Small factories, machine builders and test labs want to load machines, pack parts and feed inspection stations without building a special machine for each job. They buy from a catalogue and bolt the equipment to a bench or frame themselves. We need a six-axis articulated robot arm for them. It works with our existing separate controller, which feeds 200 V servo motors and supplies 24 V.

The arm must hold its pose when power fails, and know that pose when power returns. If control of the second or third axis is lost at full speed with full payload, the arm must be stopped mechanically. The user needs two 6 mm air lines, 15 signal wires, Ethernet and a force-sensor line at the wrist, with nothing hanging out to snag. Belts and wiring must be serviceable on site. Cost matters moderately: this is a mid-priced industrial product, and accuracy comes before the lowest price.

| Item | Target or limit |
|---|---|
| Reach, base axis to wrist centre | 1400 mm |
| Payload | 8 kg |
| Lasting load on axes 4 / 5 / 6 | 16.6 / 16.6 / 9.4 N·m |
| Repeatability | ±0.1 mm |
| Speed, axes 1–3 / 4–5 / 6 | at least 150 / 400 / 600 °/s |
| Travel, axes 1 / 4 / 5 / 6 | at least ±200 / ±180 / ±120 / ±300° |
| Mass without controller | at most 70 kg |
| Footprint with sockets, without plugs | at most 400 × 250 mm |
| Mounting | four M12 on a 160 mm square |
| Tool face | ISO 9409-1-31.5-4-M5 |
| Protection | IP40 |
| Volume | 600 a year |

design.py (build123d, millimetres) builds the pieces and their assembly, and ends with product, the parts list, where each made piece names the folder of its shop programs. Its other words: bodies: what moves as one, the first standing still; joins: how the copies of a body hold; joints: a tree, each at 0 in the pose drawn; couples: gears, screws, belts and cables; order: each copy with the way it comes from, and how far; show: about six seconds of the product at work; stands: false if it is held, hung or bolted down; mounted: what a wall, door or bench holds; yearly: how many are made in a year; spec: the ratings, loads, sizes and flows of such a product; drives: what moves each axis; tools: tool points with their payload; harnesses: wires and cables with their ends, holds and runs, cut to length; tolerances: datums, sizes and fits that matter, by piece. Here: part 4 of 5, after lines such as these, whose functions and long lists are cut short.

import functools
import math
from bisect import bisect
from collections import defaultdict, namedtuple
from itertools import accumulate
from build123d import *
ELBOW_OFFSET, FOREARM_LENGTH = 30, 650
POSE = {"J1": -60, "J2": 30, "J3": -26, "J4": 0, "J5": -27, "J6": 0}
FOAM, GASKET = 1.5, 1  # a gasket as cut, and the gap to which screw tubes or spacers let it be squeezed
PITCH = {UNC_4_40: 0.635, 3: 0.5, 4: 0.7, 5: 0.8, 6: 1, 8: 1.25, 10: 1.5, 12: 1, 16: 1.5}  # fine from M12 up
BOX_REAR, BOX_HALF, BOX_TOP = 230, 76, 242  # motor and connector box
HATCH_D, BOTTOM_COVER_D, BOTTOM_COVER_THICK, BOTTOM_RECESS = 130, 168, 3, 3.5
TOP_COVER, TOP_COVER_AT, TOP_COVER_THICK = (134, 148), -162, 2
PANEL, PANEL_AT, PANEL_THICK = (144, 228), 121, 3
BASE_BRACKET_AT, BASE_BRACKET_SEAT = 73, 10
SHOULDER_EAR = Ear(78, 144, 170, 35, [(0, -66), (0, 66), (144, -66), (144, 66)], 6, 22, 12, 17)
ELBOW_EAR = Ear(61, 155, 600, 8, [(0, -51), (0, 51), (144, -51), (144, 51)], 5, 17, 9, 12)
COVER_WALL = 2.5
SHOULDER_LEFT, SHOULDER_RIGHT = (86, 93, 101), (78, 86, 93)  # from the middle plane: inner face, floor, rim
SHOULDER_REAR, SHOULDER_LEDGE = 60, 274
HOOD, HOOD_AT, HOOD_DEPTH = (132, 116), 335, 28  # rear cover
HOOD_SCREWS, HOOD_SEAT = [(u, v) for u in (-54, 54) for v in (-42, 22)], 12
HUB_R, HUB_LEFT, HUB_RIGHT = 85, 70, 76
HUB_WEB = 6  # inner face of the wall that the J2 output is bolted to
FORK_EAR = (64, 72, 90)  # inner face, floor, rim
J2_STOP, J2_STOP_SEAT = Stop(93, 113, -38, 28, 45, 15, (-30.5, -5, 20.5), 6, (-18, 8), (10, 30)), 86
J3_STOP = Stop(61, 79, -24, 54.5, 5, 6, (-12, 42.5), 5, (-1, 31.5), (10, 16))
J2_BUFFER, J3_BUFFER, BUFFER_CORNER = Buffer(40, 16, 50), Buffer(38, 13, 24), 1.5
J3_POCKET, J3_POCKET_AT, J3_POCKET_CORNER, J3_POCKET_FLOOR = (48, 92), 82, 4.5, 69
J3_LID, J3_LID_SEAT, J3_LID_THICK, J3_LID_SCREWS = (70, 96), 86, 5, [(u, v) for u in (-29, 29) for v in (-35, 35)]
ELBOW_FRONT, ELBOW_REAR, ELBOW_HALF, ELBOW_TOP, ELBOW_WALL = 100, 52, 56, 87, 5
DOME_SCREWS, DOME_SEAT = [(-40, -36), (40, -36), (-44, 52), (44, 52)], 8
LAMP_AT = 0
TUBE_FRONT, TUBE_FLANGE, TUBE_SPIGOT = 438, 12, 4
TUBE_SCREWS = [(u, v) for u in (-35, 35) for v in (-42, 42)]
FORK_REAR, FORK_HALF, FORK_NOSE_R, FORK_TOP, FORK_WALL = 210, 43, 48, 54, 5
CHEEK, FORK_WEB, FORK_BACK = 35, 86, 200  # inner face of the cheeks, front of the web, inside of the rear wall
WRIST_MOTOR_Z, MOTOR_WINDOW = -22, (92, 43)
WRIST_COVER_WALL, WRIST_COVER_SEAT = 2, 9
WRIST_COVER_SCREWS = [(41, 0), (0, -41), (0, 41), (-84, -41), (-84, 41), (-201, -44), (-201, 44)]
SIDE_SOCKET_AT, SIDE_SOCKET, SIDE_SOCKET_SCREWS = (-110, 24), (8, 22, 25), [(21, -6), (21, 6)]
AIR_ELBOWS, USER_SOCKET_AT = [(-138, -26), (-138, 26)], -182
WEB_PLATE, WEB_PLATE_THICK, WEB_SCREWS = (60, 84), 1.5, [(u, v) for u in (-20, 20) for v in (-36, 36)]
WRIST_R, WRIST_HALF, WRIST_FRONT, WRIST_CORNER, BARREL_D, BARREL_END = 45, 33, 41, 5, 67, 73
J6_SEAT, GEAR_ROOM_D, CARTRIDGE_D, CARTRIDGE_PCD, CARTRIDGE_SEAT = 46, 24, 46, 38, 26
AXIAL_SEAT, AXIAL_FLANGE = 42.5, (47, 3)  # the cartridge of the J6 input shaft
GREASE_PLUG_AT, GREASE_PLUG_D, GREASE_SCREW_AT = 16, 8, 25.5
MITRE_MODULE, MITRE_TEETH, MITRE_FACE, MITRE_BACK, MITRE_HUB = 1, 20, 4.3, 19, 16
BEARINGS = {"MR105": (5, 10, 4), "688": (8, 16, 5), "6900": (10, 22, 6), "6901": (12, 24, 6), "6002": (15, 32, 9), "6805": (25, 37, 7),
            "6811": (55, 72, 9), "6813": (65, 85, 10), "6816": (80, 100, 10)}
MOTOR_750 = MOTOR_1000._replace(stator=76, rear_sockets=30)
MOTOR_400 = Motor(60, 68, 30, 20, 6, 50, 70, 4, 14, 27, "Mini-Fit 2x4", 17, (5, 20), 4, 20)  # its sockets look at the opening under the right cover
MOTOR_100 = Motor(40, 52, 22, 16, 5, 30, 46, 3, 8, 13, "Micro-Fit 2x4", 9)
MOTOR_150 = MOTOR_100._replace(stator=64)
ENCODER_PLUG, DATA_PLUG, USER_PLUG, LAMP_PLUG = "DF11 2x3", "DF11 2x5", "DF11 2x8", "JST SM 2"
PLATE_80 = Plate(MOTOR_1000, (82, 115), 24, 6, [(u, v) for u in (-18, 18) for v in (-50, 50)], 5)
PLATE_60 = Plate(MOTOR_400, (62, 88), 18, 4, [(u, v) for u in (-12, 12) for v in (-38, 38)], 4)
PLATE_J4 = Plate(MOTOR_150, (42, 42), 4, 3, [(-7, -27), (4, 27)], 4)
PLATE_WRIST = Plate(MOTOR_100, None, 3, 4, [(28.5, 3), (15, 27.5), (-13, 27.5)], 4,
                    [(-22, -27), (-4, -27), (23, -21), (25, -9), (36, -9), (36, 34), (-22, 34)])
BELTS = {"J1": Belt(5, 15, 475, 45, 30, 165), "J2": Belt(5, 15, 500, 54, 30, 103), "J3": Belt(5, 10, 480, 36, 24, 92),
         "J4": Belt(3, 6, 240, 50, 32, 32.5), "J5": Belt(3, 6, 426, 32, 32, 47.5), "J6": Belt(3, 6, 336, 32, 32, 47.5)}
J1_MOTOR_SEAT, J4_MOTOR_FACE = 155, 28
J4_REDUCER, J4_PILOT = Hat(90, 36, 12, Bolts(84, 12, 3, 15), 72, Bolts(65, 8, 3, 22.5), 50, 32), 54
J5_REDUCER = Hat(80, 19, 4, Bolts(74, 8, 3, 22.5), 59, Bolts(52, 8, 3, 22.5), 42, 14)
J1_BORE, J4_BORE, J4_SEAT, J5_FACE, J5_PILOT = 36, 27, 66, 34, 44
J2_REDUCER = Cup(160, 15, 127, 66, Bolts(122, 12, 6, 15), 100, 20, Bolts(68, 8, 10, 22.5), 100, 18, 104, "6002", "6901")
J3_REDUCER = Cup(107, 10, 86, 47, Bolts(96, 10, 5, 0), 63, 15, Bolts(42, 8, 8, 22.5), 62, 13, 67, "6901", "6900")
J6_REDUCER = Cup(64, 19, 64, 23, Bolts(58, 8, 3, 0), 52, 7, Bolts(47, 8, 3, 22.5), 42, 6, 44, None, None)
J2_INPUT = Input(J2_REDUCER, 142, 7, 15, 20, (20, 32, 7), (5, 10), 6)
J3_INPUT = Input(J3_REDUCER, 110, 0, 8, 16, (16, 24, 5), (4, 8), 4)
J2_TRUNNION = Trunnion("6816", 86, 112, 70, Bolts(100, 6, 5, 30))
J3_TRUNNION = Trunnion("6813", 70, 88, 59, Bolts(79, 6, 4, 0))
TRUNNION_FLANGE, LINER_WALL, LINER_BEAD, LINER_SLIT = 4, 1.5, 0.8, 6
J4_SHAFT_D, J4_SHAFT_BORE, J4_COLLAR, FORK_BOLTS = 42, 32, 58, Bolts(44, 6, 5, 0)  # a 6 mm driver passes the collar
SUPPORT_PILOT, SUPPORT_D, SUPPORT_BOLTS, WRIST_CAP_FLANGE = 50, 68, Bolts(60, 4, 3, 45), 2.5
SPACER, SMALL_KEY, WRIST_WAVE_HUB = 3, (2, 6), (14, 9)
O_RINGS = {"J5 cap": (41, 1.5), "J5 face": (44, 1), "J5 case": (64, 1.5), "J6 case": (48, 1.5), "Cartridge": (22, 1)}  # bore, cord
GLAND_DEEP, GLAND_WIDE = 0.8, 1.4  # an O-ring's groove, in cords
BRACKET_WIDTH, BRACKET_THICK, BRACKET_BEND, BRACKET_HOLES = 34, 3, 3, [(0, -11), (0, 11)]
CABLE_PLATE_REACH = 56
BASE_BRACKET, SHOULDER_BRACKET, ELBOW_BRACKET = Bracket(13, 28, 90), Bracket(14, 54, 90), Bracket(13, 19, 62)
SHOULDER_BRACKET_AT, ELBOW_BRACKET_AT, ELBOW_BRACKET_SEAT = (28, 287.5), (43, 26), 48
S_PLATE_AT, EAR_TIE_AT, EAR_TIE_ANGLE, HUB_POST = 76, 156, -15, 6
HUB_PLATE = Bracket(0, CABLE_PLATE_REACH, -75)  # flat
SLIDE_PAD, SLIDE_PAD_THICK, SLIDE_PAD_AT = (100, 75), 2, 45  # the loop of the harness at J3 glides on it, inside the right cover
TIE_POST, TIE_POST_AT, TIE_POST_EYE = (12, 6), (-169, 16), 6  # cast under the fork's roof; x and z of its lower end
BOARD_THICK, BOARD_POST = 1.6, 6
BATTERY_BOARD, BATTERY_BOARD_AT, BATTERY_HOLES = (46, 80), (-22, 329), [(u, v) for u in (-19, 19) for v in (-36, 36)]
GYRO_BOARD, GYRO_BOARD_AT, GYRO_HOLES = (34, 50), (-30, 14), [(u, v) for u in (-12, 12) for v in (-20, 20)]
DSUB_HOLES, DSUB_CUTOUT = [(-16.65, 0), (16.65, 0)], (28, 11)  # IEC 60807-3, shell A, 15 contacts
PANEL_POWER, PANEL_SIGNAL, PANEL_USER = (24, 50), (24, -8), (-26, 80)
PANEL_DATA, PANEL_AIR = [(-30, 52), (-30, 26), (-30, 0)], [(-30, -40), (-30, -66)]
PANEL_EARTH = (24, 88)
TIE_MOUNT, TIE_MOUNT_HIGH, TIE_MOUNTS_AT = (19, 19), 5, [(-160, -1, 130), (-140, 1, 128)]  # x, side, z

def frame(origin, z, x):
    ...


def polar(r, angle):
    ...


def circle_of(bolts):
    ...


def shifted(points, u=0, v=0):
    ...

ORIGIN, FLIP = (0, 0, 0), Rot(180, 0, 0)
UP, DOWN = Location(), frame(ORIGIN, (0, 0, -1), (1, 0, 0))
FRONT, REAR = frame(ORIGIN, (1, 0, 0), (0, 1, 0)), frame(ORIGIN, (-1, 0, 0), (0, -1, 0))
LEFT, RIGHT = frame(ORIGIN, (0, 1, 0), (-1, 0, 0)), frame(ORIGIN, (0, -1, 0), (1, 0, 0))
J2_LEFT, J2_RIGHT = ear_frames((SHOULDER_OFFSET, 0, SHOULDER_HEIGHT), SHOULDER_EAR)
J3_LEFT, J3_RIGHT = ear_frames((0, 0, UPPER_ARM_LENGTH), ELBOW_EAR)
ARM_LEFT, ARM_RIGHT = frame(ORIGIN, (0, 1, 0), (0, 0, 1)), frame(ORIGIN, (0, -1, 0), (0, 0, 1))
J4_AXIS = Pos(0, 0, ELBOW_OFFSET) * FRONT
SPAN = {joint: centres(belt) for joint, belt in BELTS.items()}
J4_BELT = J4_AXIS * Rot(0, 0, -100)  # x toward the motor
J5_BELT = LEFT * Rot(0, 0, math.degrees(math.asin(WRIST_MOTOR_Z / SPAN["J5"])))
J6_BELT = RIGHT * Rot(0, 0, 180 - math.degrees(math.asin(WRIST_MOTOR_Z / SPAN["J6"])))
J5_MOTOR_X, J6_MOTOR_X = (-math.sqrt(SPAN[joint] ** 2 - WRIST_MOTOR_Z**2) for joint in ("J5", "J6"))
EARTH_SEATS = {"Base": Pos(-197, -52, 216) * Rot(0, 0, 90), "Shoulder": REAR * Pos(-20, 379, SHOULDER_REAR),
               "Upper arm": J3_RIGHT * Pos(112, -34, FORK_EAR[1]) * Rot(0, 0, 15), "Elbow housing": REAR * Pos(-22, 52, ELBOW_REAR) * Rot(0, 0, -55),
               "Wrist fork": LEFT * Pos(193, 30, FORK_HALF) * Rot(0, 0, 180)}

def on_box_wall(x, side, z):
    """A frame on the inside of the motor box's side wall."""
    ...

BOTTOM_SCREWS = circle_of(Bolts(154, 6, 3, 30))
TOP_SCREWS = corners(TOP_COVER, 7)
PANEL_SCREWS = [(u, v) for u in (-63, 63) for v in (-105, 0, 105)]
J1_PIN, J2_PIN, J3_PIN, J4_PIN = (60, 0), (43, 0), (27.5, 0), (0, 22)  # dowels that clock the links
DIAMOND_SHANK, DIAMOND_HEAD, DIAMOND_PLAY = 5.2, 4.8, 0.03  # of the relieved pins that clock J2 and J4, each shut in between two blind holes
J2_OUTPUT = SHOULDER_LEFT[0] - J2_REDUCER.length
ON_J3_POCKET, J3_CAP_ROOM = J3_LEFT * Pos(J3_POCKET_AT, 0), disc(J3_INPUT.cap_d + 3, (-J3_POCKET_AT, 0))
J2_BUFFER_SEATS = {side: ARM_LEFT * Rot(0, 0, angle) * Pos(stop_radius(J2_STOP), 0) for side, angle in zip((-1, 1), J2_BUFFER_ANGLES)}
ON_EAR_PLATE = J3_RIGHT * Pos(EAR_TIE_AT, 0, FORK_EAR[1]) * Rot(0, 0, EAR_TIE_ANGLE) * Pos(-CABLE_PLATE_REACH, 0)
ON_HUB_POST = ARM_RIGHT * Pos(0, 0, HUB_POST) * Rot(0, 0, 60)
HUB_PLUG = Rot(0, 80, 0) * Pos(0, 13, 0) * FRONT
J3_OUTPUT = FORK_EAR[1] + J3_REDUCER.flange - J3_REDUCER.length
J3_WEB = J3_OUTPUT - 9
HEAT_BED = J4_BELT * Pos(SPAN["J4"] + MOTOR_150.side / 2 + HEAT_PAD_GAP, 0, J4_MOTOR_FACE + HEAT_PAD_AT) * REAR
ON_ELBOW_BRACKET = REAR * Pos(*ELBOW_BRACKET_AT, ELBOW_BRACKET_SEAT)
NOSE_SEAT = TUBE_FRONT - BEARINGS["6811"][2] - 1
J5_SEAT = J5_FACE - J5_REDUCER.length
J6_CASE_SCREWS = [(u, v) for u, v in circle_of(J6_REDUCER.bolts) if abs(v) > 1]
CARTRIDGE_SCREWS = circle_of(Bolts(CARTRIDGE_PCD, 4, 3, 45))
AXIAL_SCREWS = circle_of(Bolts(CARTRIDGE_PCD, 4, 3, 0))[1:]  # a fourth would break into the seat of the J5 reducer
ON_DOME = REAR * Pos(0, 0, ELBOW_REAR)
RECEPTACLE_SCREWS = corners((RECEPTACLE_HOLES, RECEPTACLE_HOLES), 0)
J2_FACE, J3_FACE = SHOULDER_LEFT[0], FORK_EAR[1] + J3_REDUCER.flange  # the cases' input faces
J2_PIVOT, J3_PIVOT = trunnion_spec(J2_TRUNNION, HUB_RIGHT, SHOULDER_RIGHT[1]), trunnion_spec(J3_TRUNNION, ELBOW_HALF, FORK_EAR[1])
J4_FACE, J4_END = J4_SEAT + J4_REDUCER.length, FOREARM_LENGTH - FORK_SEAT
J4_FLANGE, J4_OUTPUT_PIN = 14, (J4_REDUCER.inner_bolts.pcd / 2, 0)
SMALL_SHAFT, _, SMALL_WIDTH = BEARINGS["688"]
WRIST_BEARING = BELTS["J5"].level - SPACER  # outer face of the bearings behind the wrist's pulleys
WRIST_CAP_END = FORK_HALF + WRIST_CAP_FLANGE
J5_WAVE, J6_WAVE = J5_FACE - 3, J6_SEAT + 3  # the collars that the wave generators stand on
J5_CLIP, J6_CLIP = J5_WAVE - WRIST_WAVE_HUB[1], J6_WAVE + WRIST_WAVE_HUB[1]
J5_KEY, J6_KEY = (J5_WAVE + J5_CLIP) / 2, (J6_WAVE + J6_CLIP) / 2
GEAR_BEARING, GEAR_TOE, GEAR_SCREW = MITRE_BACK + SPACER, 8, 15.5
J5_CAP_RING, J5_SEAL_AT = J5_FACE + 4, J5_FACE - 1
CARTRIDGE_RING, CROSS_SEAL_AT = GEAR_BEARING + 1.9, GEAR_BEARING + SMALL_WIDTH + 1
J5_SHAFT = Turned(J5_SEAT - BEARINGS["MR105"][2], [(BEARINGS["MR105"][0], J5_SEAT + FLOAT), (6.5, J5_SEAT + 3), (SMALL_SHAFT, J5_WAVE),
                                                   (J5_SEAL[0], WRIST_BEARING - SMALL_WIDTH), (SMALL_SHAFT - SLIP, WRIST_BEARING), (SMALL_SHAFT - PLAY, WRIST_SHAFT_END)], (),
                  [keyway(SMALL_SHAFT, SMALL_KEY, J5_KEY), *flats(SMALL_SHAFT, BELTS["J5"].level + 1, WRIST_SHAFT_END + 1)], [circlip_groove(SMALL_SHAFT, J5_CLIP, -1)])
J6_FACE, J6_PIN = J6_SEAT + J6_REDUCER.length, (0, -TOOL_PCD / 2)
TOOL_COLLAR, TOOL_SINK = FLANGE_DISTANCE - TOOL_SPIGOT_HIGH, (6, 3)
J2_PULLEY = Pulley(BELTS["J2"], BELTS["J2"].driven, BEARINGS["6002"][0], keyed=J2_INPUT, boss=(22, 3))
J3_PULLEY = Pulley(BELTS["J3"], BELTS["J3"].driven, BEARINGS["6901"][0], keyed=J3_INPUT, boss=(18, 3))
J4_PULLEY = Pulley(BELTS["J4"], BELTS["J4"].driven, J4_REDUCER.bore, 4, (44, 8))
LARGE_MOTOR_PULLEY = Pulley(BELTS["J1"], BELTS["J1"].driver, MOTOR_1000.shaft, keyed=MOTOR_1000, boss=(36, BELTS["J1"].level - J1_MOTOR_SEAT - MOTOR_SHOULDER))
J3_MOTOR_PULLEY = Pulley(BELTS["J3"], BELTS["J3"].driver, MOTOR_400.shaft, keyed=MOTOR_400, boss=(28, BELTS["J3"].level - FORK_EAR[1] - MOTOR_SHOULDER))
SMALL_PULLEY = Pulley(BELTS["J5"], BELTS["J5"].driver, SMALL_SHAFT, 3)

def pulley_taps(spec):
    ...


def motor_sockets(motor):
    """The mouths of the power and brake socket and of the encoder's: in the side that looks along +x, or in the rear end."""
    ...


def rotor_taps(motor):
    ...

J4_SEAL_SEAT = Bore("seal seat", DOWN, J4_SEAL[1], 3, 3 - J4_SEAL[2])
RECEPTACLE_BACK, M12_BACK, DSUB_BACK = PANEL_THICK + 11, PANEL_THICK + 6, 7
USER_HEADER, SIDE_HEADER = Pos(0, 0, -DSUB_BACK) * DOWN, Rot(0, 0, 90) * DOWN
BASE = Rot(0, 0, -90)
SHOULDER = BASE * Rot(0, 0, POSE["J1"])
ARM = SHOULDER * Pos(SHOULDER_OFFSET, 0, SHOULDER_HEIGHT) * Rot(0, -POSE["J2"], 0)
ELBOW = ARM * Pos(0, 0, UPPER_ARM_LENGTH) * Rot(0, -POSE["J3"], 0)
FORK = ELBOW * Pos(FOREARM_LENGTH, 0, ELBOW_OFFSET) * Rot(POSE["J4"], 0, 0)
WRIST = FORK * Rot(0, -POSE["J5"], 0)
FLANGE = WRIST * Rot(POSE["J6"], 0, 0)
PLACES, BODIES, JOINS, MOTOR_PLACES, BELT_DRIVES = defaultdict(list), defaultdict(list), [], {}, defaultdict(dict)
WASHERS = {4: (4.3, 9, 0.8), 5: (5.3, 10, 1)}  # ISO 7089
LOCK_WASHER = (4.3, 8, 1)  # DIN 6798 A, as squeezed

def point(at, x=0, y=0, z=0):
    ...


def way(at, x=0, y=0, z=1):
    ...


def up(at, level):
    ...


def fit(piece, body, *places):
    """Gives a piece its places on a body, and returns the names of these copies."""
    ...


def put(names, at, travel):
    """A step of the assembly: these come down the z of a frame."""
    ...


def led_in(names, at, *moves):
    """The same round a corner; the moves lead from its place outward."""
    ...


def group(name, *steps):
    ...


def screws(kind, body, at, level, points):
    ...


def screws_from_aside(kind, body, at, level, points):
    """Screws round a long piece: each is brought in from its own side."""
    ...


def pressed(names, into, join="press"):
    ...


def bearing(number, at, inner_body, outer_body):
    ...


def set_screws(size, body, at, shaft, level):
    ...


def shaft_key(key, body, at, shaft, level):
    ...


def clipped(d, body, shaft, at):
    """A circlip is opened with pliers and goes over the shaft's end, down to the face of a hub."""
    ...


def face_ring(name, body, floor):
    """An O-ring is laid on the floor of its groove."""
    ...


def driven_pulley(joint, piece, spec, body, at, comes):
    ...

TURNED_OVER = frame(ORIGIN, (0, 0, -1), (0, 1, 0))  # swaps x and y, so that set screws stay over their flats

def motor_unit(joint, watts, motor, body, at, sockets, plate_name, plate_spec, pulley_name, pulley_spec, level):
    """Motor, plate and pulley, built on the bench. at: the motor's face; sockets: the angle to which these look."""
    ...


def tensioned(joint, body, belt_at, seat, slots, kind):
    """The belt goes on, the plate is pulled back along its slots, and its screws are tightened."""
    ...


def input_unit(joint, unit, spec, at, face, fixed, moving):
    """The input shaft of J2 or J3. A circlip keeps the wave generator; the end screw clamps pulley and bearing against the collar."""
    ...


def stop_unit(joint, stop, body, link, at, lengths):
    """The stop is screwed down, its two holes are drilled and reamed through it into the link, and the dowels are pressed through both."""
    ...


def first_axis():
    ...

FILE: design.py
def second_axis():
    left, right, hub_left, hub_right = SHOULDER * J2_LEFT, SHOULDER * J2_RIGHT, ARM * ARM_LEFT, ARM * ARM_RIGHT
    motor, stop = left * Pos(SPAN["J2"], 0, SHOULDER_LEFT[1]), up(hub_left, J2_STOP_SEAT)
    arm, output = fit("Upper arm", "upper arm", ARM), fit("J2 flexspline", "upper arm", up(hub_left, J2_FACE))
    support = bearing("6816", up(hub_right, J2_PIVOT.start), "shoulder", "upper arm")
    trunnion = fit("J2 trunnion", "shoulder", right)
    pressed(support[:1], trunnion)
    pressed(support[1:], arm)
    return [
        group("upper arm", {"put": arm},
              put(pressed(fit("Diamond pin 5x10", "upper arm", hub_left * Pos(*J2_PIN, J2_OUTPUT - DIAMOND_SHANK)), arm), hub_left, 70),
              put(output + fit("J2 circular spline", "shoulder", up(left, J2_FACE)), left, 80),
              screws("Cap screw M10x30", "upper arm", hub_right, -HUB_WEB, circle_of(J2_REDUCER.output_bolts)),
              led_in(fit("Hub cable plate", "upper arm", ARM * ON_HUB_POST), ARM * ON_HUB_POST, (0, 0, 5), (-30, 0, 0), (0, 0, 90)),
              screws("Button screw M4x8", "upper arm", ARM * ON_HUB_POST, BRACKET_THICK, BRACKET_HOLES),
              put(support, right, 20),
              put(fit("J2 buffer", "upper arm", *(up(ARM * at, HUB_LEFT + J2_BUFFER.high / 2) * Rot(90 * side, 0, 0) for side, at in J2_BUFFER_SEATS.items())), left, 30),
              *stop_unit("J2", J2_STOP, "upper arm", arm, stop, (45, 30, 45))),
        put(["@upper arm"], SHOULDER * Rot(0, 20, 0), 200),
        *input_unit("J2", J2_INPUT, J2_PULLEY, up(left, J2_FACE), J2_FACE, "shoulder", "upper arm"),
        screws("Cap screw M6x20", "shoulder", left, J2_FACE + J2_INPUT.cap_to - 5, circle_of(J2_REDUCER.bolts)),
        put(trunnion, right, 40),
        screws("Button screw M5x12", "shoulder", right, SHOULDER_RIGHT[1] + TRUNNION_FLANGE, circle_of(J2_TRUNNION.bolts)),
        put(pressed(fit("J2 liner", "shoulder", right), trunnion, "snap"), right, 40),
        motor_unit("J2", 750, MOTOR_750, "shoulder", motor, 90, "Large motor plate", PLATE_80, "Large motor pulley", LARGE_MOTOR_PULLEY, BELTS["J2"].level - SHOULDER_LEFT[1]),
        put(["@J2 motor unit"], left, 150),
        *tensioned("J2", "shoulder", left, up(motor, PLATE_80.thick), PLATE_80.slots, "Cap screw M5x16")]


def third_axis():
    left, right = ARM * J3_LEFT, ARM * J3_RIGHT
    motor, stop = left * Pos(SPAN["J3"], 0, FORK_EAR[1]), up(ELBOW * RIGHT * Rot(0, 0, J3_STOP.start + J3_STOP.end) * FLIP, ELBOW_HALF)
    pocket, lid = up(ARM * ON_J3_POCKET, J3_POCKET_FLOOR), up(ARM * ON_J3_POCKET, J3_LID_SEAT)
    housing, lug = fit("Elbow housing", "elbow", ELBOW), fit("J3 stop lug", "upper arm", pocket)
    support = bearing("6813", up(ELBOW * RIGHT, J3_PIVOT.start), "upper arm", "elbow")
    trunnion = fit("J3 trunnion", "upper arm", right)
    pressed(support[:1], trunnion)
    pressed(support[1:], housing)
    return [
        group("elbow", {"put": housing}, put(support, right, 20),
              put(pressed(fit("Dowel 5x10", "elbow", ELBOW * LEFT * Pos(*J3_PIN, J3_OUTPUT - 6)), housing), left, 40),
              *stop_unit("J3", J3_STOP, "elbow", housing, stop, (16, 16))),
        put(["@elbow"], ARM, 160),
        group("buffered lug", {"put": lug},
              *(put(pressed(fit("J3 buffer", "upper arm", at * Pos(0, J3_BUFFER.high / 2, (J3_POCKET[1] - J3_BUFFER.long) / 2)), lug, "glue"), at, 15)
                for at in (pocket * LEFT, pocket * RIGHT))),
        put(["@buffered lug"], left, 45),
        put(fit("J3 buffer lid", "upper arm", lid), left, 20),
        screws("Button screw M5x12", "upper arm", lid, J3_LID_THICK, J3_LID_SCREWS),
        put(fit("J3 flexspline", "elbow", up(ELBOW * LEFT, J3_FACE)) + fit("J3 circular spline", "upper arm", up(left, J3_FACE)), left, 70),
        screws("Cap screw M8x20", "elbow", ELBOW * RIGHT, -J3_WEB, circle_of(J3_REDUCER.output_bolts)),
        *input_unit("J3", J3_INPUT, J3_PULLEY, up(left, J3_FACE), J3_FACE, "upper arm", "elbow"),
        screws("Cap screw M5x20", "upper arm", left, J3_FACE + J3_INPUT.cap_to - 5, circle_of(J3_REDUCER.bolts)),
        put(trunnion, right, 50),
        screws("Button screw M4x12", "upper arm", right, FORK_EAR[1] + TRUNNION_FLANGE, circle_of(J3_TRUNNION.bolts)),
        put(pressed(fit("J3 liner", "upper arm", right), trunnion, "snap"), right, 50),
        motor_unit("J3", 400, MOTOR_400, "upper arm", motor, 0, "J3 motor plate", PLATE_60, "J3 motor pulley", J3_MOTOR_PULLEY, BELTS["J3"].level - FORK_EAR[1]),
        put(["@J3 motor unit"], left, 150),
        *tensioned("J3", "upper arm", left, up(motor, PLATE_60.thick), PLATE_60.slots, "Cap screw M4x12")]


def fourth_axis():
    axis, belt = ELBOW * J4_AXIS, ELBOW * J4_BELT
    turning, motor = axis * Rot(0, 0, POSE["J4"]), belt * Pos(SPAN["J4"], 0, J4_MOTOR_FACE)
    shaft, tube = fit("J4 shaft", "fork", turning), fit("Forearm tube", "elbow", up(ELBOW, ELBOW_OFFSET))
    nose = bearing("6811", up(axis, NOSE_SEAT), "fork", "elbow")
    pressed(nose[:1], shaft)
    pressed(nose[1:], tube)
    return [
        group("J4 reducer", {"put": fit("J4 flexspline", "elbow", up(axis, J4_FACE) * FLIP) + fit("J4 circular spline", "fork", up(turning, J4_FACE) * FLIP)
                             + fit("J4 wave generator", "J4 input", up(axis, J4_FACE) * TURNED_OVER)},
              put(pressed(fit("J4 shaft seal", "elbow", up(axis, J4_SEAT) * FLIP), ["J4 flexspline-1"]), axis * FLIP, 40),
              put(pressed(fit("J4 shaft seal", "fork", up(turning, J4_FACE + J4_SEAL_SEAT.floor)), ["J4 circular spline-1"]), axis, 15),
              *driven_pulley("J4", "J4 pulley", J4_PULLEY, "J4 input", up(axis, BELTS["J4"].level), axis * FLIP)),
        put(["@J4 reducer"], axis, 90),
        screws("Cap screw M3x30", "elbow", axis, J4_FACE - J4_REDUCER.step, circle_of(J4_REDUCER.outer_bolts)),
        put(fit("J4 sleeve", "fork", turning), axis, 90),
        # Both pins are pressed into the shaft on the bench, so that no bearing takes the force.
        group("pinned J4 shaft", {"put": shaft},
              put(pressed(fit("Diamond pin 3x10", "fork", turning * Pos(*J4_OUTPUT_PIN, J4_FACE + DIAMOND_SHANK) * FLIP), shaft), axis * FLIP, 15),
              put(pressed(fit("Dowel 5x10", "fork", turning * Pos(*J4_PIN, J4_END - 5)), shaft), axis, 15)),
        put(["@pinned J4 shaft"], axis, 30),
        screws("Cap screw M3x20", "fork", turning, J4_FACE + J4_FLANGE, circle_of(J4_REDUCER.inner_bolts)),
        put(tube, axis, 360),
        *screws_from_aside("Cap screw M6x25", "elbow", axis, ELBOW_FRONT + TUBE_FLANGE, TUBE_SCREWS),
        put(nose, axis, 30),
        put(fit("Nose ring", "fork", up(turning, NOSE_SEAT + BEARINGS["6811"][2])), axis, 15),
        put(fit("Wrist fork", "fork", FORK), axis, 30),
        put(fit("Washer M5", "fork", *(FORK * FRONT * Pos(u, v, 2 - FORK_BACK) for u, v in circle_of(FORK_BOLTS))), axis, 10),
        screws("Cap screw M5x25", "fork", FORK * FRONT, 2 - FORK_BACK + WASHERS[5][2], circle_of(FORK_BOLTS)),
        put(fit("Web plate", "fork", up(FORK * FRONT, -FORK_WEB)), axis, 150),
        screws("Button screw M3x8", "fork", FORK * FRONT, WEB_PLATE_THICK - FORK_WEB, WEB_SCREWS),
        motor_unit("J4", 150, MOTOR_150, "elbow", motor, 180, "J4 motor plate", PLATE_J4, "Small pulley", SMALL_PULLEY, BELTS["J4"].level - J4_MOTOR_FACE),
        group("padded J4 motor", {"put": ["@J4 motor unit"]},
              put(pressed(fit("Heat pad", "elbow", ELBOW * HEAT_BED), BELT_DRIVES["J4"]["case"], "glue"), ELBOW * HEAT_BED, 10)),
        put(["@padded J4 motor"], axis * FLIP, 120),
        *tensioned("J4", "elbow", belt, motor * FLIP, [(u, -v) for u, v in PLATE_J4.slots], "Cap screw M4x12")]


def cartridge_unit(name, cartridge, shaft, body, at, outer_face, sealed=False):
    """The two bearings of a mitre gear's shaft, pressed into their cartridge. The one that leads out to the belt is sealed inside and outside."""
    housing = fit(cartridge, "wrist", at)
    rings = [bearing("688", up(at, level), body, "wrist") for level in (GEAR_BEARING, outer_face - SMALL_WIDTH)]
    pressed([pair[0] for pair in rings], shaft, "glue")
    pressed([pair[1] for pair in rings], housing)
    seals = [put(pressed(fit("Cross shaft seal", "wrist", up(at, CROSS_SEAL_AT)), housing), at * FLIP, 20),
             put(fit("Cartridge O-ring", "wrist", up(at, CARTRIDGE_RING)), at * FLIP, 10)] if sealed else []
    return group(name, {"put": housing}, *seals, put(rings[0], at * FLIP, 15), put(rings[1], at, 15))


def gear_end(body, at):
    return [put(fit("Spacer ring", body, up(at, MITRE_BACK)), at * FLIP, 20), put(fit("Mitre gear", body, at), at * FLIP, 20),
            *set_screws(3, body, at, SMALL_SHAFT, GEAR_SCREW)]


def wrist_axes():
    axis, tool, left, right, under = WRIST * FRONT, FLANGE * FRONT, FORK * LEFT, FORK * RIGHT, WRIST * DOWN
    cross = WRIST * RIGHT * Rot(0, 0, 180 / MITRE_TEETH)
    j5_motor, j6_motor = left * Pos(-J5_MOTOR_X, WRIST_MOTOR_Z, FORK_HALF), right * Pos(J6_MOTOR_X, WRIST_MOTOR_Z, FORK_HALF)
    housing, cap, support_cap = fit("Wrist housing", "wrist", WRIST), fit("J5 cap", "fork", left), fit("Support cap", "fork", right)
    tip = bearing("MR105", up(left, J5_SHAFT.start), "J5 input", "wrist")
    neck = bearing("688", up(left, WRIST_BEARING - SMALL_WIDTH), "J5 input", "fork")
    support = bearing("6805", up(right, WRIST_BEARING - BEARINGS["6805"][2]), "wrist", "fork")
    for rings, seat in ((tip, housing), (neck, cap), (support, support_cap)):
        pressed(rings[1:], seat)
    output, plug = fit("J6 flexspline", "flange", up(FLANGE * REAR, -J6_SEAT)), under * Pos(GREASE_PLUG_AT, 0, WRIST_R)
    axial_shaft, cross_shaft = fit("J6 input shaft", "J6 input", axis), fit("Cross shaft", "J6 cross shaft", cross)
    j5_shaft = fit("J5 input shaft", "J5 input", left)
    pressed(neck[:1], j5_shaft, "glue")
    return [
        cartridge_unit("axial cartridge", "Axial cartridge", axial_shaft, "J6 input", axis, J6_SEAT),
        group("J6 input unit", {"put": axial_shaft}, shaft_key(SMALL_KEY, "J6 input", axis, SMALL_SHAFT, J6_KEY),
              put(["@axial cartridge"], axis * FLIP, 50), *gear_end("J6 input", axis)),
        group("grease plug", {"put": fit("Grease plug", "wrist", plug)}, put(fit("Plug O-ring", "wrist", up(plug, -9.25)), plug * FLIP, 10)),
        group("wrist", {"put": housing}, put(["@J6 input unit"], axis, 80),
              screws("Countersunk screw M3x8", "wrist", axis, AXIAL_SEAT + AXIAL_FLANGE[1], AXIAL_SCREWS),
              put(fit("J6 wave generator", "J6 input", up(axis, J6_WAVE)), axis, 40),
              clipped(SMALL_SHAFT, "J6 input", axial_shaft, up(axis, J6_CLIP)),
              face_ring("J6 case", "wrist", up(axis, J6_SEAT - GLAND_DEEP * O_RINGS["J6 case"][1])),
              put(output + fit("J6 circular spline", "wrist", up(WRIST * REAR, -J6_SEAT)), axis, 40),
              screws("Cap screw M3x25", "wrist", axis, J6_SEAT + J6_REDUCER.flange, J6_CASE_SCREWS),
              put(pressed(fit("Dowel 3x10", "flange", tool * Pos(*J6_PIN, J6_FACE - 5)), output), axis, 15),
              put(fit("Tool flange", "flange", tool), axis, 20),
              screws("Cap screw M3x8", "flange", tool, TOOL_COLLAR - TOOL_SINK[1], circle_of(J6_REDUCER.output_bolts)),
              put(tip, left, 30),
              face_ring("J5 case", "wrist", up(left, J5_SEAT)),
              put(fit("J5 flexspline", "wrist", up(WRIST * LEFT, J5_FACE) * FLIP) + fit("J5 circular spline", "fork", up(left, J5_FACE) * FLIP), left, 30),
              screws("Cap screw M3x20", "wrist", WRIST * LEFT, J5_FACE - J5_REDUCER.step, circle_of(J5_REDUCER.outer_bolts)),
              face_ring("J5 face", "fork", up(left, J5_FACE - GLAND_DEEP * O_RINGS["J5 face"][1])),
              put(["@grease plug"], under, 20),
              put(fit("Washer M4", "wrist", under * Pos(GREASE_SCREW_AT, 0, WRIST_R)), under, 10),
              screws("Button screw M4x8", "wrist", under, WRIST_R + WASHERS[4][2], [(GREASE_SCREW_AT, 0)])),
        put(["@wrist"], FORK * FRONT, 120),
        group("J5 cap", {"put": cap}, put(neck, right, 20), put(pressed(fit("J5 shaft seal", "fork", up(left, J5_SEAL_AT)), cap), right, 20),
              put(fit("J5 cap O-ring", "fork", up(left, J5_CAP_RING)), right, 15)),
        group("J5 input unit", {"put": j5_shaft}, shaft_key(SMALL_KEY, "J5 input", left, SMALL_SHAFT, J5_KEY),
              put(fit("J5 wave generator", "J5 input", up(left, J5_WAVE) * FLIP), right, 40),
              clipped(SMALL_SHAFT, "J5 input", j5_shaft, up(left, J5_CLIP) * FLIP), put(["@J5 cap"], left, 40),
              put(fit("Spacer ring", "J5 input", up(left, WRIST_BEARING)), left, 20),
              *driven_pulley("J5", "Small pulley", SMALL_PULLEY, "J5 input", up(left, BELTS["J5"].level), left)),
        put(["@J5 input unit"], left, 50),
        screws("Button screw M3x16", "fork", left, WRIST_CAP_END, circle_of(J5_REDUCER.inner_bolts)),
        cartridge_unit("cross cartridge", "Cross cartridge", cross_shaft, "J6 cross shaft", WRIST * RIGHT, WRIST_BEARING, sealed=True),
        group("cross unit", {"put": cross_shaft}, put(["@cross cartridge"], left, 50), *gear_end("J6 cross shaft", cross)),
        put(["@cross unit"], right, 50),
        screws("Cap screw M3x10", "wrist", WRIST * RIGHT, CARTRIDGE_SEAT + 4, CARTRIDGE_SCREWS),
        group("support", {"put": support_cap}, put(support, left, 20)),
        put(["@support"], right, 30),
        screws("Button screw M3x8", "fork", right, WRIST_CAP_END, circle_of(SUPPORT_BOLTS)),
        put(fit("Spacer ring", "J6 cross shaft", up(cross, WRIST_BEARING)), right, 20),
        *driven_pulley("J6", "Small pulley", SMALL_PULLEY, "J6 cross shaft", up(cross, BELTS["J6"].level), right),
        *(step for joint, motor, belt in (("J5", j5_motor, J5_BELT), ("J6", j6_motor, J6_BELT)) for step in (
            motor_unit(joint, 100, MOTOR_100, "fork", motor, 90, "Wrist motor plate", PLATE_WRIST, "Small pulley", SMALL_PULLEY, BELTS[joint].level - FORK_HALF),
            put([f"@{joint} motor unit"], motor, 110),
            *tensioned(joint, "fork", FORK * belt, up(motor, PLATE_WRIST.thick), PLATE_WRIST.slots, "Button screw M4x12")))]


ON_PANEL = BASE * REAR * Pos(0, PANEL_AT, BOX_REAR + GASKET + PANEL_THICK)
ON_FORK = up(FORK, FORK_TOP - 0.5)
ON_LAMP = ELBOW * Pos(LAMP_AT, 0, ELBOW_TOP - 0.5)
SIDE_SOCKETS = [FORK * Pos(SIDE_SOCKET_AT[0], side * FORK_HALF, SIDE_SOCKET_AT[1]) * frame(ORIGIN, (0, side, 0), (1, 0, 0)) for side in (1, -1)]
USER_SOCKETS = [ON_FORK * Pos(USER_SOCKET_AT, 0) * Rot(0, 0, 90), ON_PANEL * Pos(*PANEL_USER)]
BRACKETS = {"Base bracket": ("base", BASE * DOWN * Pos(BASE_BRACKET_AT, 0, -BASE_BRACKET_SEAT) * Rot(0, 0, 180), BASE_BRACKET),
            "Shoulder bracket": ("shoulder", SHOULDER * REAR * Pos(*SHOULDER_BRACKET_AT, SHOULDER_REAR) * Rot(0, 0, 90), SHOULDER_BRACKET),
            "Elbow bracket": ("elbow", up(ELBOW * ON_ELBOW_BRACKET, BRACKET_THICK) * Rot(0, 180, 0), ELBOW_BRACKET)}

EARTHS = {link: (body, at * EARTH_SEATS[link]) for link, body, at in (
    ("Base", "base", BASE), ("Shoulder", "shoulder", SHOULDER), ("Upper arm", "upper arm", ARM), ("Elbow housing", "elbow", ELBOW), ("Wrist fork", "fork", FORK))}
EARTHS["Connector plate"] = ("base", ON_PANEL * Pos(*PANEL_EARTH, -PANEL_THICK) * Rot(0, 180, 0))


def earth_screw(piece, length):
    body, at = EARTHS[piece]
    return [put(fit("Earth lock washer", body, at), at, 10), screws(f"Earth screw M4x{length}", body, at, LOCK_WASHER[2], [(0, 0)])]


def spacers(at, points):
    """They stick in the holes of a gasket under a steel plate."""
    return put(fit("Gasket spacer", "base", *(at * Pos(u, v) for u, v in points)), at, 8)


def jack_posts(body, socket):
    """They hold a D-sub socket down, and lock its plug."""
    return put(fit("Jack post", body, *(socket * Pos(u, v, 1) for u, v in DSUB_HOLES)), socket, 12)

def electrics():
    steps = []
    for x, side, z in TIE_MOUNTS_AT:
        mount = fit("Tie mount", "base", BASE * on_box_wall(x, side, z))
        JOINS.append([*mount, "Base-1", "glue"])
        steps.append(led_in(mount, BASE, (0, -24 * side, 0), (-130, 0, 0)))
    for piece, (body, at, _) in BRACKETS.items():
        seat = ELBOW * ON_ELBOW_BRACKET if body == "elbow" else at  # this one lies on its back
        steps += [put(fit(piece, body, at), seat, 100), screws("Button screw M4x8", body, seat, BRACKET_THICK, BRACKET_HOLES)]
    for body, at in (("shoulder", SHOULDER * J2_RIGHT * Pos(S_PLATE_AT, 0, SHOULDER_RIGHT[1])), ("upper arm", ARM * ON_EAR_PLATE)):
        steps += [put(fit("Cable plate", body, at), at, 30), screws("Button screw M4x8", body, at, BRACKET_THICK, BRACKET_HOLES)]
    for piece, body, at, holes in (("Battery board", "shoulder", SHOULDER * REAR * Pos(*BATTERY_BOARD_AT, SHOULDER_REAR), BATTERY_HOLES),
                                   ("Gyro board", "elbow", ELBOW * REAR * Pos(*GYRO_BOARD_AT, ELBOW_REAR), GYRO_HOLES)):
        steps += [put(fit("Board post", body, *(at * Pos(u, v) for u, v in holes)), at, 15), put(fit(piece, body, up(at, BOARD_POST)), at, 30),
                  screws("Button screw M3x6", body, at, BOARD_POST + BOARD_THICK, holes)]
    for at in SIDE_SOCKETS:
        steps += [put(fit("Side socket", "fork", at), at, 20), screws("Button screw M3x8", "fork", at, 2, SIDE_SOCKET_SCREWS)]
    inside = up(ON_PANEL, -PANEL_THICK)
    return steps + [
        *(step for link in EARTH_SEATS for step in earth_screw(link, 8)),
        put(fit("Lamp", "elbow", ON_LAMP), ON_LAMP, 20),
        put(fit("Air elbow", "fork", *(ON_FORK * Pos(x, y) for x, y in AIR_ELBOWS)), ON_FORK, 15),
        put(fit("Panel gasket", "base", up(inside, -GASKET)), ON_PANEL, 20),
        spacers(up(inside, -GASKET), PANEL_SCREWS),
        put(fit("User socket", "fork", USER_SOCKETS[0]), ON_FORK, 25),
        jack_posts("fork", USER_SOCKETS[0]),
        put(pressed(fit("Dust cap", "fork", USER_SOCKETS[0]), ["User socket-1"]), ON_FORK, 15),
        group("connector plate", {"put": fit("Connector plate", "base", inside)},
              *(put(fit(piece, "base", *(ON_PANEL * Pos(u, v) for u, v in points)), ON_PANEL * side, 30) for piece, points, side in (
                  ("Power socket", [PANEL_POWER], FLIP), ("Signal socket", [PANEL_SIGNAL], FLIP), ("Data socket", PANEL_DATA[:2], FLIP),
                  ("Brake release socket", PANEL_DATA[2:], FLIP), ("Socket nut", PANEL_DATA, UP), ("Air union", PANEL_AIR, UP), ("User socket", [PANEL_USER], UP))),
              *(screws("Button screw M3x8", "base", ON_PANEL, 0, shifted(RECEPTACLE_SCREWS, *place)) for place in (PANEL_POWER, PANEL_SIGNAL)),
              jack_posts("base", USER_SOCKETS[1]),
              *earth_screw("Connector plate", 6)),
        put(["@connector plate"], ON_PANEL, 40),
        screws("Button screw M4x12", "base", ON_PANEL, 0, PANEL_SCREWS)]


def covers():
    steps = []
    fork_left, arm_right = FORK * LEFT * Pos(0, 0, FORK_HALF), up(ARM * J3_RIGHT, FORK_EAR[2])
    for piece, seal, body, at, kind, seat, points in (
            ("Shoulder cover", "Shoulder gasket", "shoulder", up(SHOULDER * J2_LEFT, SHOULDER_LEFT[2]), "M4x25", SHOULDER_EAR.seat, SHOULDER_EAR.screws),
            ("Shoulder cover", "Shoulder gasket", "shoulder", up(SHOULDER * J2_RIGHT, SHOULDER_RIGHT[2]), "M4x25", SHOULDER_EAR.seat, SHOULDER_EAR.screws),
            ("Shoulder hood", "Hood gasket", "shoulder", SHOULDER * REAR * Pos(0, HOOD_AT, SHOULDER_REAR), "M4x20", HOOD_SEAT, HOOD_SCREWS),
            ("Upper arm cover", "Upper arm gasket", "upper arm", up(ARM * J3_LEFT, FORK_EAR[2]), "M4x20", ELBOW_EAR.seat, ELBOW_EAR.screws),
            ("Upper arm cover", "Upper arm gasket", "upper arm", arm_right, "M4x20", ELBOW_EAR.seat, ELBOW_EAR.screws),
            ("Elbow cover", "Elbow gasket", "elbow", ELBOW * ON_DOME, "M4x16", DOME_SEAT, DOME_SCREWS),
            ("Left wrist cover", "Wrist gasket", "fork", fork_left, "M3x16", WRIST_COVER_SEAT, [(-x, z) for x, z in WRIST_COVER_SCREWS]),
            ("Right wrist cover", "Wrist gasket", "fork", up(FORK * RIGHT, FORK_HALF), "M3x16", WRIST_COVER_SEAT, WRIST_COVER_SCREWS),
            ("Top cover", "Top gasket", "base", BASE * Pos(TOP_COVER_AT, 0, BOX_TOP), "M4x10", TOP_COVER_THICK, TOP_SCREWS)):
        seal_at = up(at, FOAM) * Rot(0, 180, 0) if at is fork_left else at
        moves = [(0, 0, 8), (-80, 0, 0)] if body == "base" else [(0, 0, 40)]
        stops = [spacers(at, points)] if body == "base" else []
        cover = fit(piece, body, up(at, GASKET))
        if at is arm_right:
            roof = at * Pos(SLIDE_PAD_AT, 0, GASKET + ELBOW_EAR.height - COVER_WALL) * FLIP
            steps.append(group("padded cover", {"put": cover}, put(pressed(fit("Slide pad", body, roof), cover, "glue"), roof, 20)))
            cover = ["@padded cover"]
        steps += [led_in(fit(seal, body, seal_at), at, *moves), *stops, led_in(cover, at, *moves),
                  screws(f"Button screw {kind}", body, at, GASKET + seat, points)]
    bottom = up(BASE * DOWN, -BOTTOM_RECESS)
    return steps + [put(fit("Bottom cover", "base", bottom), DOWN, 20), screws("Countersunk screw M3x8", "base", bottom, BOTTOM_COVER_THICK, BOTTOM_SCREWS),
                    screws("Set screw M8x8", "upper arm", ARM * HUB_PLUG, HUB_R, [(0, 0)])]


ORDER = first_axis() + second_axis() + third_axis() + fourth_axis() + wrist_axes() + electrics() + covers()


# ================================================================ harness
# The controller stands apart, on 200 to 240 V AC. Its two-channel stop circuit cuts the drivers and the brake supply, so that the brakes close.
#   rail                       source                         reaches
#   200 V three-phase, 5.7 A   servo driver 1, power socket   J1 motor (J2 4.1 A, J3 2.4 A, J4 1.6 A, J5 and J6 1.1 A each, from drivers 2 to 6)
#   24 V, 0.4 A each           brake outputs, signal socket   the six brakes; the brake release socket lies in parallel
#   24 V, 20 mA                motor-on output, signal socket lamp on the elbow
#   5 V, 0.1 A each, RS-485    signal socket                  the six encoders and the gyro board
#   3.6 V, 0.3 mA              battery board                  the encoders' turn counters
#   earth                      power socket, splice           earth screws on the connector plate and on the five links that hold wires; each motor's frame
#   user lines                 connector plate                D-sub 15, Ethernet, force sensor and two air fittings on the wrist fork
# The power socket carries only phases and earth: 340 V and 8.7 A at their peaks.
# Each motor's phases run in a screened cable of their own, whose screen is earthed at both ends: on the socket's shell and, by pin 7, on the motor's frame.
MOTOR_WIRES = {"J1": (18, 5.7), "J2": (20, 4.1), "J3": (22, 2.4), "J4": (24, 1.6), "J5": (24, 1.1), "J6": (24, 1.1)}  # AWG, amps
PHASE_CABLES = {18: (0.75, 4.6), 20: (0.5, 4), 22: (0.34, 3.4), 24: (0.2, 3)}  # AWG: mm2, diameter
BUNDLE_R = 8
SERIAL_CORES = [(1, "5V", "red", 0.1), (2, "0V", "black", 0.1), (3, "A", "blue", 0.03), (4, "B", "violet", 0.03)]
RUNS = [  # from, free length, to, cover, and the link in whose frame the fitter leads it through these points
    ("power", 114, "right of motor", None, BASE, (-195, -24, 160), (-188, -40, 132)),
    ("signal", 122, "right of motor", None, BASE, (-200, -40, 110)),
    ("connector plate earth", 175, "right of motor", None, BASE, (-205, -10, 200), (-200, -50, 170)),
    ("base earth", 135, "right of motor", None, BASE, (-200, -28, 200), (-200, -50, 170)),
    ("right of motor", 66, "earth splice", "ties", BASE),
    ("earth splice", 56, "brake splice", "ties", BASE),
    ("brake splice", 61, "column", "ties", BASE),
    ("user in", 158, "left of motor", None, BASE, (-200, 52, 170)),
    ("Ethernet in", 143, "left of motor", None, BASE, (-196, 52, 150)),
    ("force in", 136, "left of motor", None, BASE),
    ("release", 136, "left of motor", None, BASE),
    ("air 1 in", 140, "left of motor", None, BASE, (-185, 50, 95)),
    ("air 2 in", 150, "left of motor", None, BASE, (-180, 56, 70)),
    ("left of motor", 208, "column", "ties", BASE, (-100, 50, 126), (-72, 28, 78), (-56, -22, 48)),
    ("column", 105, "base", "ties", BASE, (25, -48, 36)),
    ("J1 motor", 88, "column", None, BASE, (-64, -12, 50)),
    ("J1 encoder", 96, "column", None, BASE, (-70, -12, 28)),
    ("base", 720, "shoulder", "braid", BASE, *((*polar(58 - 3 * k, 90 * k), 38 + 11 * k) for k in range(1, 7)), (-10, -14, 138), (0, 0, 180), (4, 3, 255)),
    ("J2 motor", 142, "shoulder", None, SHOULDER, (32, -70, 374), (22, -80, 350), (7, -68, 313)),
    ("J2 encoder", 76, "shoulder", None, SHOULDER, (-3, -59, 317), (-7, -52, 296)),
    ("battery", 140, "shoulder", None, SHOULDER, (-66, -35, 325), (-32, -57, 308)),
    ("shoulder earth", 165, "shoulder", None, SHOULDER, (-62, -16, 372), (-48, -40, 340), (-32, -57, 308)),
    ("shoulder", 120, "shoulder ear", "braid", SHOULDER),
    # At J2 the bundle makes a loose turn round the axis, which opens and closes like a clock spring.
    ("shoulder ear", 390, "hub", "braid", SHOULDER * J2_RIGHT, (60, -14, 101), (5, -20, 92), (-22, -4, 62), (-30, 26, 42), (-4, 46, 28), (32, 38, 22), (50, 0, 18)),
    ("hub", 345, "arm", "braid", ARM),
    ("J3 motor", 184, "arm", None, ARM * J3_RIGHT, (169, -20, 75), (185, -18, 82), (199, -16, 70), (210, -12, 48), (244, 4, 32)),
    ("J3 encoder", 190, "arm", None, ARM * J3_RIGHT, (180, -22, 64), (210, -18, 48)),
    ("upper arm earth", 192, "arm", None, ARM * J3_RIGHT, (160, -28, 70), (200, -18, 52)),
    ("arm", 153, "arm ear", "braid", ARM, (-26, -58, 450)),
    # At J3 it lies along the axis between two wide bends, and takes most of the travel as twist.
    ("arm ear", 320, "elbow", "braid", ARM * J3_RIGHT, (118, 9, 86), (78, 10, 94), (40, -1, 97), (6, 15, 84), (-7, 22, 46), (-4, 2, 14), (-11, -40, 12)),
    ("J4 motor", 102, "elbow", None, ELBOW, (-44, 5, 23), (-53, 8, 45), (-70, -7, 47)),
    ("J4 encoder", 95, "elbow", None, ELBOW, (-66, 9, 14), (-71, 14, 34), (-76, -5, 43)),
    ("gyro", 107, "elbow", None, ELBOW, (-52, -5, 17), (-38, -10, 32), (-47, -14, 50), (-67, -18, 46)),
    ("lamp", 77, "elbow", None, ELBOW, (-81, -32, -2), (-87, -28, 22)),
    ("elbow housing earth", 48, "elbow", None, ELBOW, (-60, 3, 37), (-70, -10, 37)),
    ("elbow", 604, "fork", "braid", ELBOW, (-66, -9, 59), (-49, -1, 68), (-29, 5, 68), (7, 5, 46), (45, 0, 31), (110, 0, 30), (400, 0, 30)),
    ("J5 motor", 118, "fork", None, FORK, (-160, -25, 27), (-143, -17, 39), (-134, 1, 29), (-147, 6, 11)),
    ("J5 encoder", 82, "fork", None, FORK, (-159, -33, 21), (-148, -19, 26), (-150, -2, 16)),
    ("J6 motor", 71, "fork", None, FORK, (-129, 13, 24), (-149, 3, 19)),
    ("J6 encoder", 82, "fork", None, FORK, (-123, 29, 18), (-132, 12, 16), (-148, 2, 9)),
    ("user out", 64, "fork", None, FORK, (-174, 8, 29), (-154, 8, 22)),
    ("wrist fork earth", 65, "fork", None, FORK, (-167, 33, 24), (-159, 14, 15)),
    ("Ethernet out", 81, "fork", None, FORK, (-116, 20, 22), (-130, 7, 18), (-148, 1, 12)),
    ("force out", 81, "fork", None, FORK, (-116, -20, 22), (-130, -7, 18), (-148, -1, 12)),
    ("air 1 out", 71, "fork", None, FORK, (-134, -20, 24), (-146, -6, 11)),
    ("air 2 out", 71, "fork", None, FORK, (-134, 20, 24), (-146, 6, 11))]


def soldered(copy, at, count, columns, pitch):
    """The solder cups on the back of a socket, and the lug of its shell; at looks the way the wires leave."""
    rows = math.ceil(count / columns)
    pins = {str(k + 1): point(at, (k % columns - (columns - 1) / 2) * pitch, (k // columns - (rows - 1) / 2) * pitch) for k in range(count)}
    pins["shell"] = point(at, 0, (rows + 1) / 2 * pitch)
    return {"on": copy, "by": "solder", "at": point(at), "out": way(at), "pins": pins}


def plugged(copy, plug, mouth, mark):
    return {"on": copy, "by": plug, "at": point(mouth), "out": way(mouth), "row": way(mouth, 1, 0, 0), "keyed": f"marker sleeve {mark}"}


def screen(pin):
    """A cable's screen, from the shell of its socket on the base to this pin of its plug."""
    return ["SCREEN", "shell", str(pin), "grey", 0]


def behind_panel(place, depth):
    return ON_PANEL * Pos(*place, -depth) * FLIP


def hose_end(copy, at):
    return {"on": copy, "by": "fitting", "at": point(at), "out": way(at)}


def bracket_tie(name, side=1):
    _, at, spec = BRACKETS[name]
    bridge = at * frame((spec.foot + BRACKET_THICK / 2 + side * (BRACKET_THICK / 2 + BUNDLE_R), 0, -spec.leg), (1, 0, 0), (0, 0, -1))
    return {"tie": f"{name}-1", "at": point(bridge), "along": way(bridge, *polar(1, spec.angle), 0)}


def plate_tie(piece, copy, angle=0):
    at = PLACES[piece][copy - 1]
    return {"tie": f"{piece}-{copy}", "at": point(at, CABLE_PLATE_REACH, 0, BRACKET_THICK + BUNDLE_R), "along": way(at, *polar(1, angle), 0)}


def mount_tie(copy):
    at = PLACES["Tie mount"][copy - 1]
    return {"tie": f"Tie mount-{copy}", "at": point(at, 0, 0, TIE_MOUNT_HIGH + BUNDLE_R - 1), "along": way(at, 1, 0, 0)}


def lamp_plug(side, mate):
    """A half of the pair that lies under the elbow cover."""
    return {"by": LAMP_PLUG, "body": "elbow", "at": point(ELBOW, -64, -41, 14), "out": way(ELBOW, 0, 0, side), "row": way(ELBOW, 0, 1, 0), "mates": mate}


def lamp_harness():
    ends = {"lamp": {"on": "Lamp-1", "by": "lead", "at": point(ON_LAMP, 0, 0, -12), "out": way(ON_LAMP * FLIP), "row": way(ELBOW, 1, 0, 0), "pitch": 3},
            "plug": lamp_plug(1, "Arm.lamp")}
    wires = [["LAMP_24V", "plug.1", "lamp.1", "AWG26 orange", 0.02], ["LAMP_0V", "plug.2", "lamp.2", "AWG26 grey", 0.02]]
    return {"name": "Lamp", "after": "Lamp-1", "ends": ends, "runs": [["lamp", 106, point(ELBOW, -30, -34, 62), "plug"]], "wires": wires}


def arm_harness():
    # The round sockets are soldered on the bench and take the screens on their shells. Beyond the base every end is a plug, a ring or a push-in hose,
    # so the harness is threaded from the base, and drawn back for a change of the J1 or J4 belt, without soldering. Laid in one step
    ends = {"power": soldered("Power socket-1", behind_panel(PANEL_POWER, RECEPTACLE_BACK), 20, 5, 6.5),
            "signal": soldered("Signal socket-1", behind_panel(PANEL_SIGNAL, RECEPTACLE_BACK), 37, 7, 4.2),
            "release": soldered("Brake release socket-1", behind_panel(PANEL_DATA[2], M12_BACK), 8, 3, 2.5),
            **{f"{piece.lower()} earth": {"on": f"{piece}-1", "by": "ring M4", "at": point(at), "out": way(at, 1, 0, 0), "row": way(at)} for piece, (_, at) in EARTHS.items()},
            "earth splice": {"by": "splice", "at": point(BASE, -100, -46, 120), "along": way(BASE, 0.8, 0.2, -0.55)},
            "brake splice": {"by": "splice", "at": point(BASE, -74, -36, 74), "along": way(BASE, 0.5, 0, -0.85)},
            "lamp": lamp_plug(-1, "Lamp.plug"),
            "battery": {"board": "Battery board-1", "ref": "J1"},
            "gyro": {"board": "Gyro board-1", "ref": "J1"},
            "user in": plugged("User socket-2", USER_PLUG, USER_SOCKETS[1] * USER_HEADER, "user"),
            "user out": plugged("User socket-1", USER_PLUG, USER_SOCKETS[0] * USER_HEADER, "user")}
    wires = [["PE", "power.20", "earth splice.1", "AWG16 green-yellow"],
             *(["PE", "earth splice.1", f"{piece.lower()} earth.1", "AWG16 green-yellow" if body == "base" else "AWG18 PTFE flex green-yellow"] for piece, (body, _) in EARTHS.items()),
             ["LAMP_24V", "signal.36", "lamp.1", "AWG26 PTFE flex orange", 0.02], ["LAMP_0V", "signal.37", "lamp.2", "AWG26 PTFE flex grey", 0.02],
             ["BRAKE_0V", "signal.35", "brake splice.1", "AWG20 PTFE flex brown", 2.4], ["BRAKE_0V", "brake splice.1", "release.7", "AWG24 PTFE flex brown", 0.4],
             *([f"USER_{pin}", f"user in.{pin}", f"user out.{pin}", "AWG28 PTFE flex white", 0.2] for pin in range(1, 16))]
    cables = [{"kind": "PU hose 6x4", "d": 6, "from": f"air {k} in", "to": f"air {k} out"} for k in (1, 2)]
    for k, (unit, end) in enumerate([*((f"{joint}_ENC", f"{joint} encoder") for joint in MOTOR_WIRES), ("GYRO", "gyro")]):
        cables.append({"kind": "4x0.08 twisted pairs screened robot cable", "d": 2.7, "from": "signal", "to": end,
                       "cores": [[f"{unit}_{net}", str(4 * k + pin), str(pin), colour, amps] for pin, net, colour, amps in SERIAL_CORES]})
    for k, (joint, (gauge, amps)) in enumerate(MOTOR_WIRES.items()):
        at, motor, case = MOTOR_PLACES[joint], BELT_DRIVES[joint]["motor"], BELT_DRIVES[joint]["case"]
        for name, copy, plug, socket in zip(("motor", "encoder"), (case[2 if motor.rear_sockets else 1], case[2]), (motor.plug, ENCODER_PLUG), motor_sockets(motor)):
            ends[f"{joint} {name}"] = plugged(copy, plug, at * socket, joint)
        (area, d), brake = PHASE_CABLES[gauge], f"signal.{29 + k}"
        phases = [[f"{joint}_{phase}", str(3 * k + pin), str(pin), colour, amps] for pin, (phase, colour) in enumerate(zip("UVW", ("red", "white", "black")), 1)]
        cables.append({"kind": f"3x{area} screened PTFE robot cable 600 V", "d": d, "from": "power", "to": f"{joint} motor", "cores": [*phases, screen(7)]})
        wires += [["PE", "earth splice.1", f"{joint} motor.4", f"AWG{gauge} PTFE flex green-yellow", 0],
                  [f"{joint}_BRAKE", brake, f"{joint} motor.5", "AWG26 PTFE flex yellow", 0.4],
                  ["BRAKE_0V", "brake splice.1", f"{joint} motor.6", "AWG26 PTFE flex brown", 0.4],
                  [f"{joint}_BRAKE", brake, f"release.{k + 1}", "AWG26 PTFE flex yellow", 0.4],
                  ["BAT+", f"battery.{2 * k + 1}", f"{joint} encoder.5", "AWG28 PTFE flex orange", 0.001],
                  ["BAT-", f"battery.{2 * k + 2}", f"{joint} encoder.6", "AWG28 PTFE flex grey", 0.001]]
    for k, line in enumerate(("Ethernet", "force")):
        ends[f"{line} in"] = soldered(f"Data socket-{k + 1}", behind_panel(PANEL_DATA[k], M12_BACK), 8, 3, 2)
        ends[f"{line} out"] = plugged(f"Side socket-{k + 1}", DATA_PLUG, SIDE_SOCKETS[k] * SIDE_HEADER, line)
        ends[f"air {k + 1} in"] = hose_end(f"Air union-{k + 1}", behind_panel(PANEL_AIR[k], 14))
        ends[f"air {k + 1} out"] = hose_end(f"Air elbow-{k + 1}", ON_FORK * Pos(*AIR_ELBOWS[k], -8) * FLIP)
        pairs = ("white", "orange", "white", "green", "white", "brown", "white", "blue")
        cables += [{"kind": "8x0.05 twisted pairs screened robot cable", "d": 3.6, "from": f"{line} in", "to": f"{line} out",
                    "cores": [[f"{line.upper()}_{pin}", str(pin), str(pin), colour, 0.05] for pin, colour in enumerate(pairs, 1)] + [screen(9)]}]
    holds = {"right of motor": mount_tie(1), "left of motor": mount_tie(2),
             "column": {"at": point(BASE, -25, -46, 46), "along": way(BASE, *polar(1, -25), 0)},
             "base": bracket_tie("Base bracket"), "shoulder": bracket_tie("Shoulder bracket", side=-1),
             "shoulder ear": plate_tie("Cable plate", 1), "hub": plate_tie("Hub cable plate", 1, HUB_PLATE.angle),
             "arm": {"at": point(ARM, -20, -28, 360), "along": way(ARM)},
             "arm ear": plate_tie("Cable plate", 2), "elbow": bracket_tie("Elbow bracket"),
             "fork": {"tie": "Wrist fork-1", "at": point(FORK, TIE_POST_AT[0], 0, TIE_POST_AT[1] - BUNDLE_R), "along": way(FORK, 1, 0, 0)}}
    runs = [{"via": [start, length, *(point(link, *spot) for spot in spots), end], **({"cover": cover} if cover else {})}
            for start, length, end, cover, link, *spots in RUNS]
    return {"name": "Arm", "after": "Panel gasket-1", "ends": ends, "holds": holds, "runs": runs, "wires": wires, "cables": cables}


HARNESSES = [lamp_harness(), arm_harness()]


# ================================================================ parts list
WHITE_PAINT, WHITE_PLASTIC = "#e4e4e8 paint", "#e4e4e8 plastic"


def made(material, finish, *names):
    return {name: {"folder": name.lower().replace(" ", "_"), "material": material, "finish": finish} for name in names}


def bought(what, finish, grams, threads=(), **more):
    return {"bought": what, "finish": finish, "grams": grams, **({"threads": list(threads)} if threads else {}), **more}


def female(*features):
    return [{"male": False, "d": f.d, "pitch": PITCH[f.d], "from": point(f.frame, u, v, f.top), "to": point(f.frame, u, v, f.top - f.depth)}
            for f in features for u, v in f.points]


def male(d, length, start=0):
    return [{"male": True, "d": d, "pitch": PITCH[d], "from": [0, 0, start], "to": [0, 0, -length]}]


def reducer(joint, what, grams, spline_taps=(), output_taps=()):
    return {f"{joint} circular spline": bought(what, "blackened steel", grams[0], female(*spline_taps), material="steel"),
            f"{joint} flexspline": bought(what, "steel", grams[1], female(*output_taps), material="steel"),
            f"{joint} wave generator": bought(what, "steel", grams[2], material="steel")}


def servo(motor, watts, torque, amps, grams):
    what = f"AC servo motor 200 V {watts} W, {torque} N m, {amps} A, 6000 rpm, with 24 V spring-closed brake and 17-bit multi-turn encoder"
    finishes = {"stator": "black paint", "rotor": "steel", "brake": "dark grey paint", "encoder": "black plastic"}
    return {f"Motor {watts} W {part}": bought(what, finish, mass, female(*rotor_taps(motor)) if part == "rotor" else ())
            for (part, finish), mass in zip(finishes.items(), grams)}


def timing_pulley(spec):
    fastening = f"keyway {spec.keyed.key[0]} and counterbore" if spec.keyed else f"{'hub and ' if spec.hub else ''}two M{spec.set_screw} threads"
    what = f"timing pulley HTD {spec.teeth}-{spec.belt.pitch}M-{spec.belt.width}, hobbed, two flanges, finish-bored {spec.bore} H7 with {fastening}"
    return {"bought": what, "finish": "aluminium", "material": "aluminium 7075-T6", **({} if spec.keyed else {"threads": female(*pulley_taps(spec))})}


def ball_bearing(number, grams=None):
    what = "sealed deep groove ball bearing {} 2RS, {} x {} x {}".format(number, *BEARINGS[number])
    return {f"Bearing {number} {part} ring": bought(what, "steel", grams * share, material="steel") if grams else {"bought": f"BEARING {number}"}
            for part, share in (("inner", 0.4), ("outer", 0.6))}


PIECES = {
    **made("aluminium A356", WHITE_PAINT, "Base", "Shoulder", "Upper arm", "Elbow housing", "Forearm tube", "Wrist fork"),
    **made("aluminium 6061-T6", WHITE_PAINT, "Wrist housing"),
    **made("ABS V0", WHITE_PLASTIC, "Shoulder cover", "Shoulder hood", "Upper arm cover", "Elbow cover", "Left wrist cover", "Right wrist cover"),
    **made("foam", "light grey foam", "Shoulder gasket", "Hood gasket", "Upper arm gasket", "Elbow gasket", "Wrist gasket", "Top gasket", "Panel gasket"),
    **made("steel DC01", WHITE_PAINT, "Top cover", "Web plate"),
    **made("steel DC01", "zinc steel", "Bottom cover"),
    **made("mild steel S235", "zinc steel", "Cable plate", "Hub cable plate", "Base bracket", "Shoulder bracket", "Elbow bracket"),
    **made("mild steel S235", "zinc steel", "Connector plate", "Large motor plate", "J3 motor plate", "J4 motor plate", "Wrist motor plate"),
    **made("mild steel S235", "nickel", "J2 stop", "J3 stop"),
    **made("TPU", "light grey rubber", "J2 buffer", "J3 buffer"),  # 65 Shore D
    **made("aluminium 6061-T6", "aluminium", "J2 input cap", "J3 input cap", "J4 shaft", "Nose ring", "J5 cap", "Support cap", "Cross cartridge", "Axial cartridge", "Grease plug"),
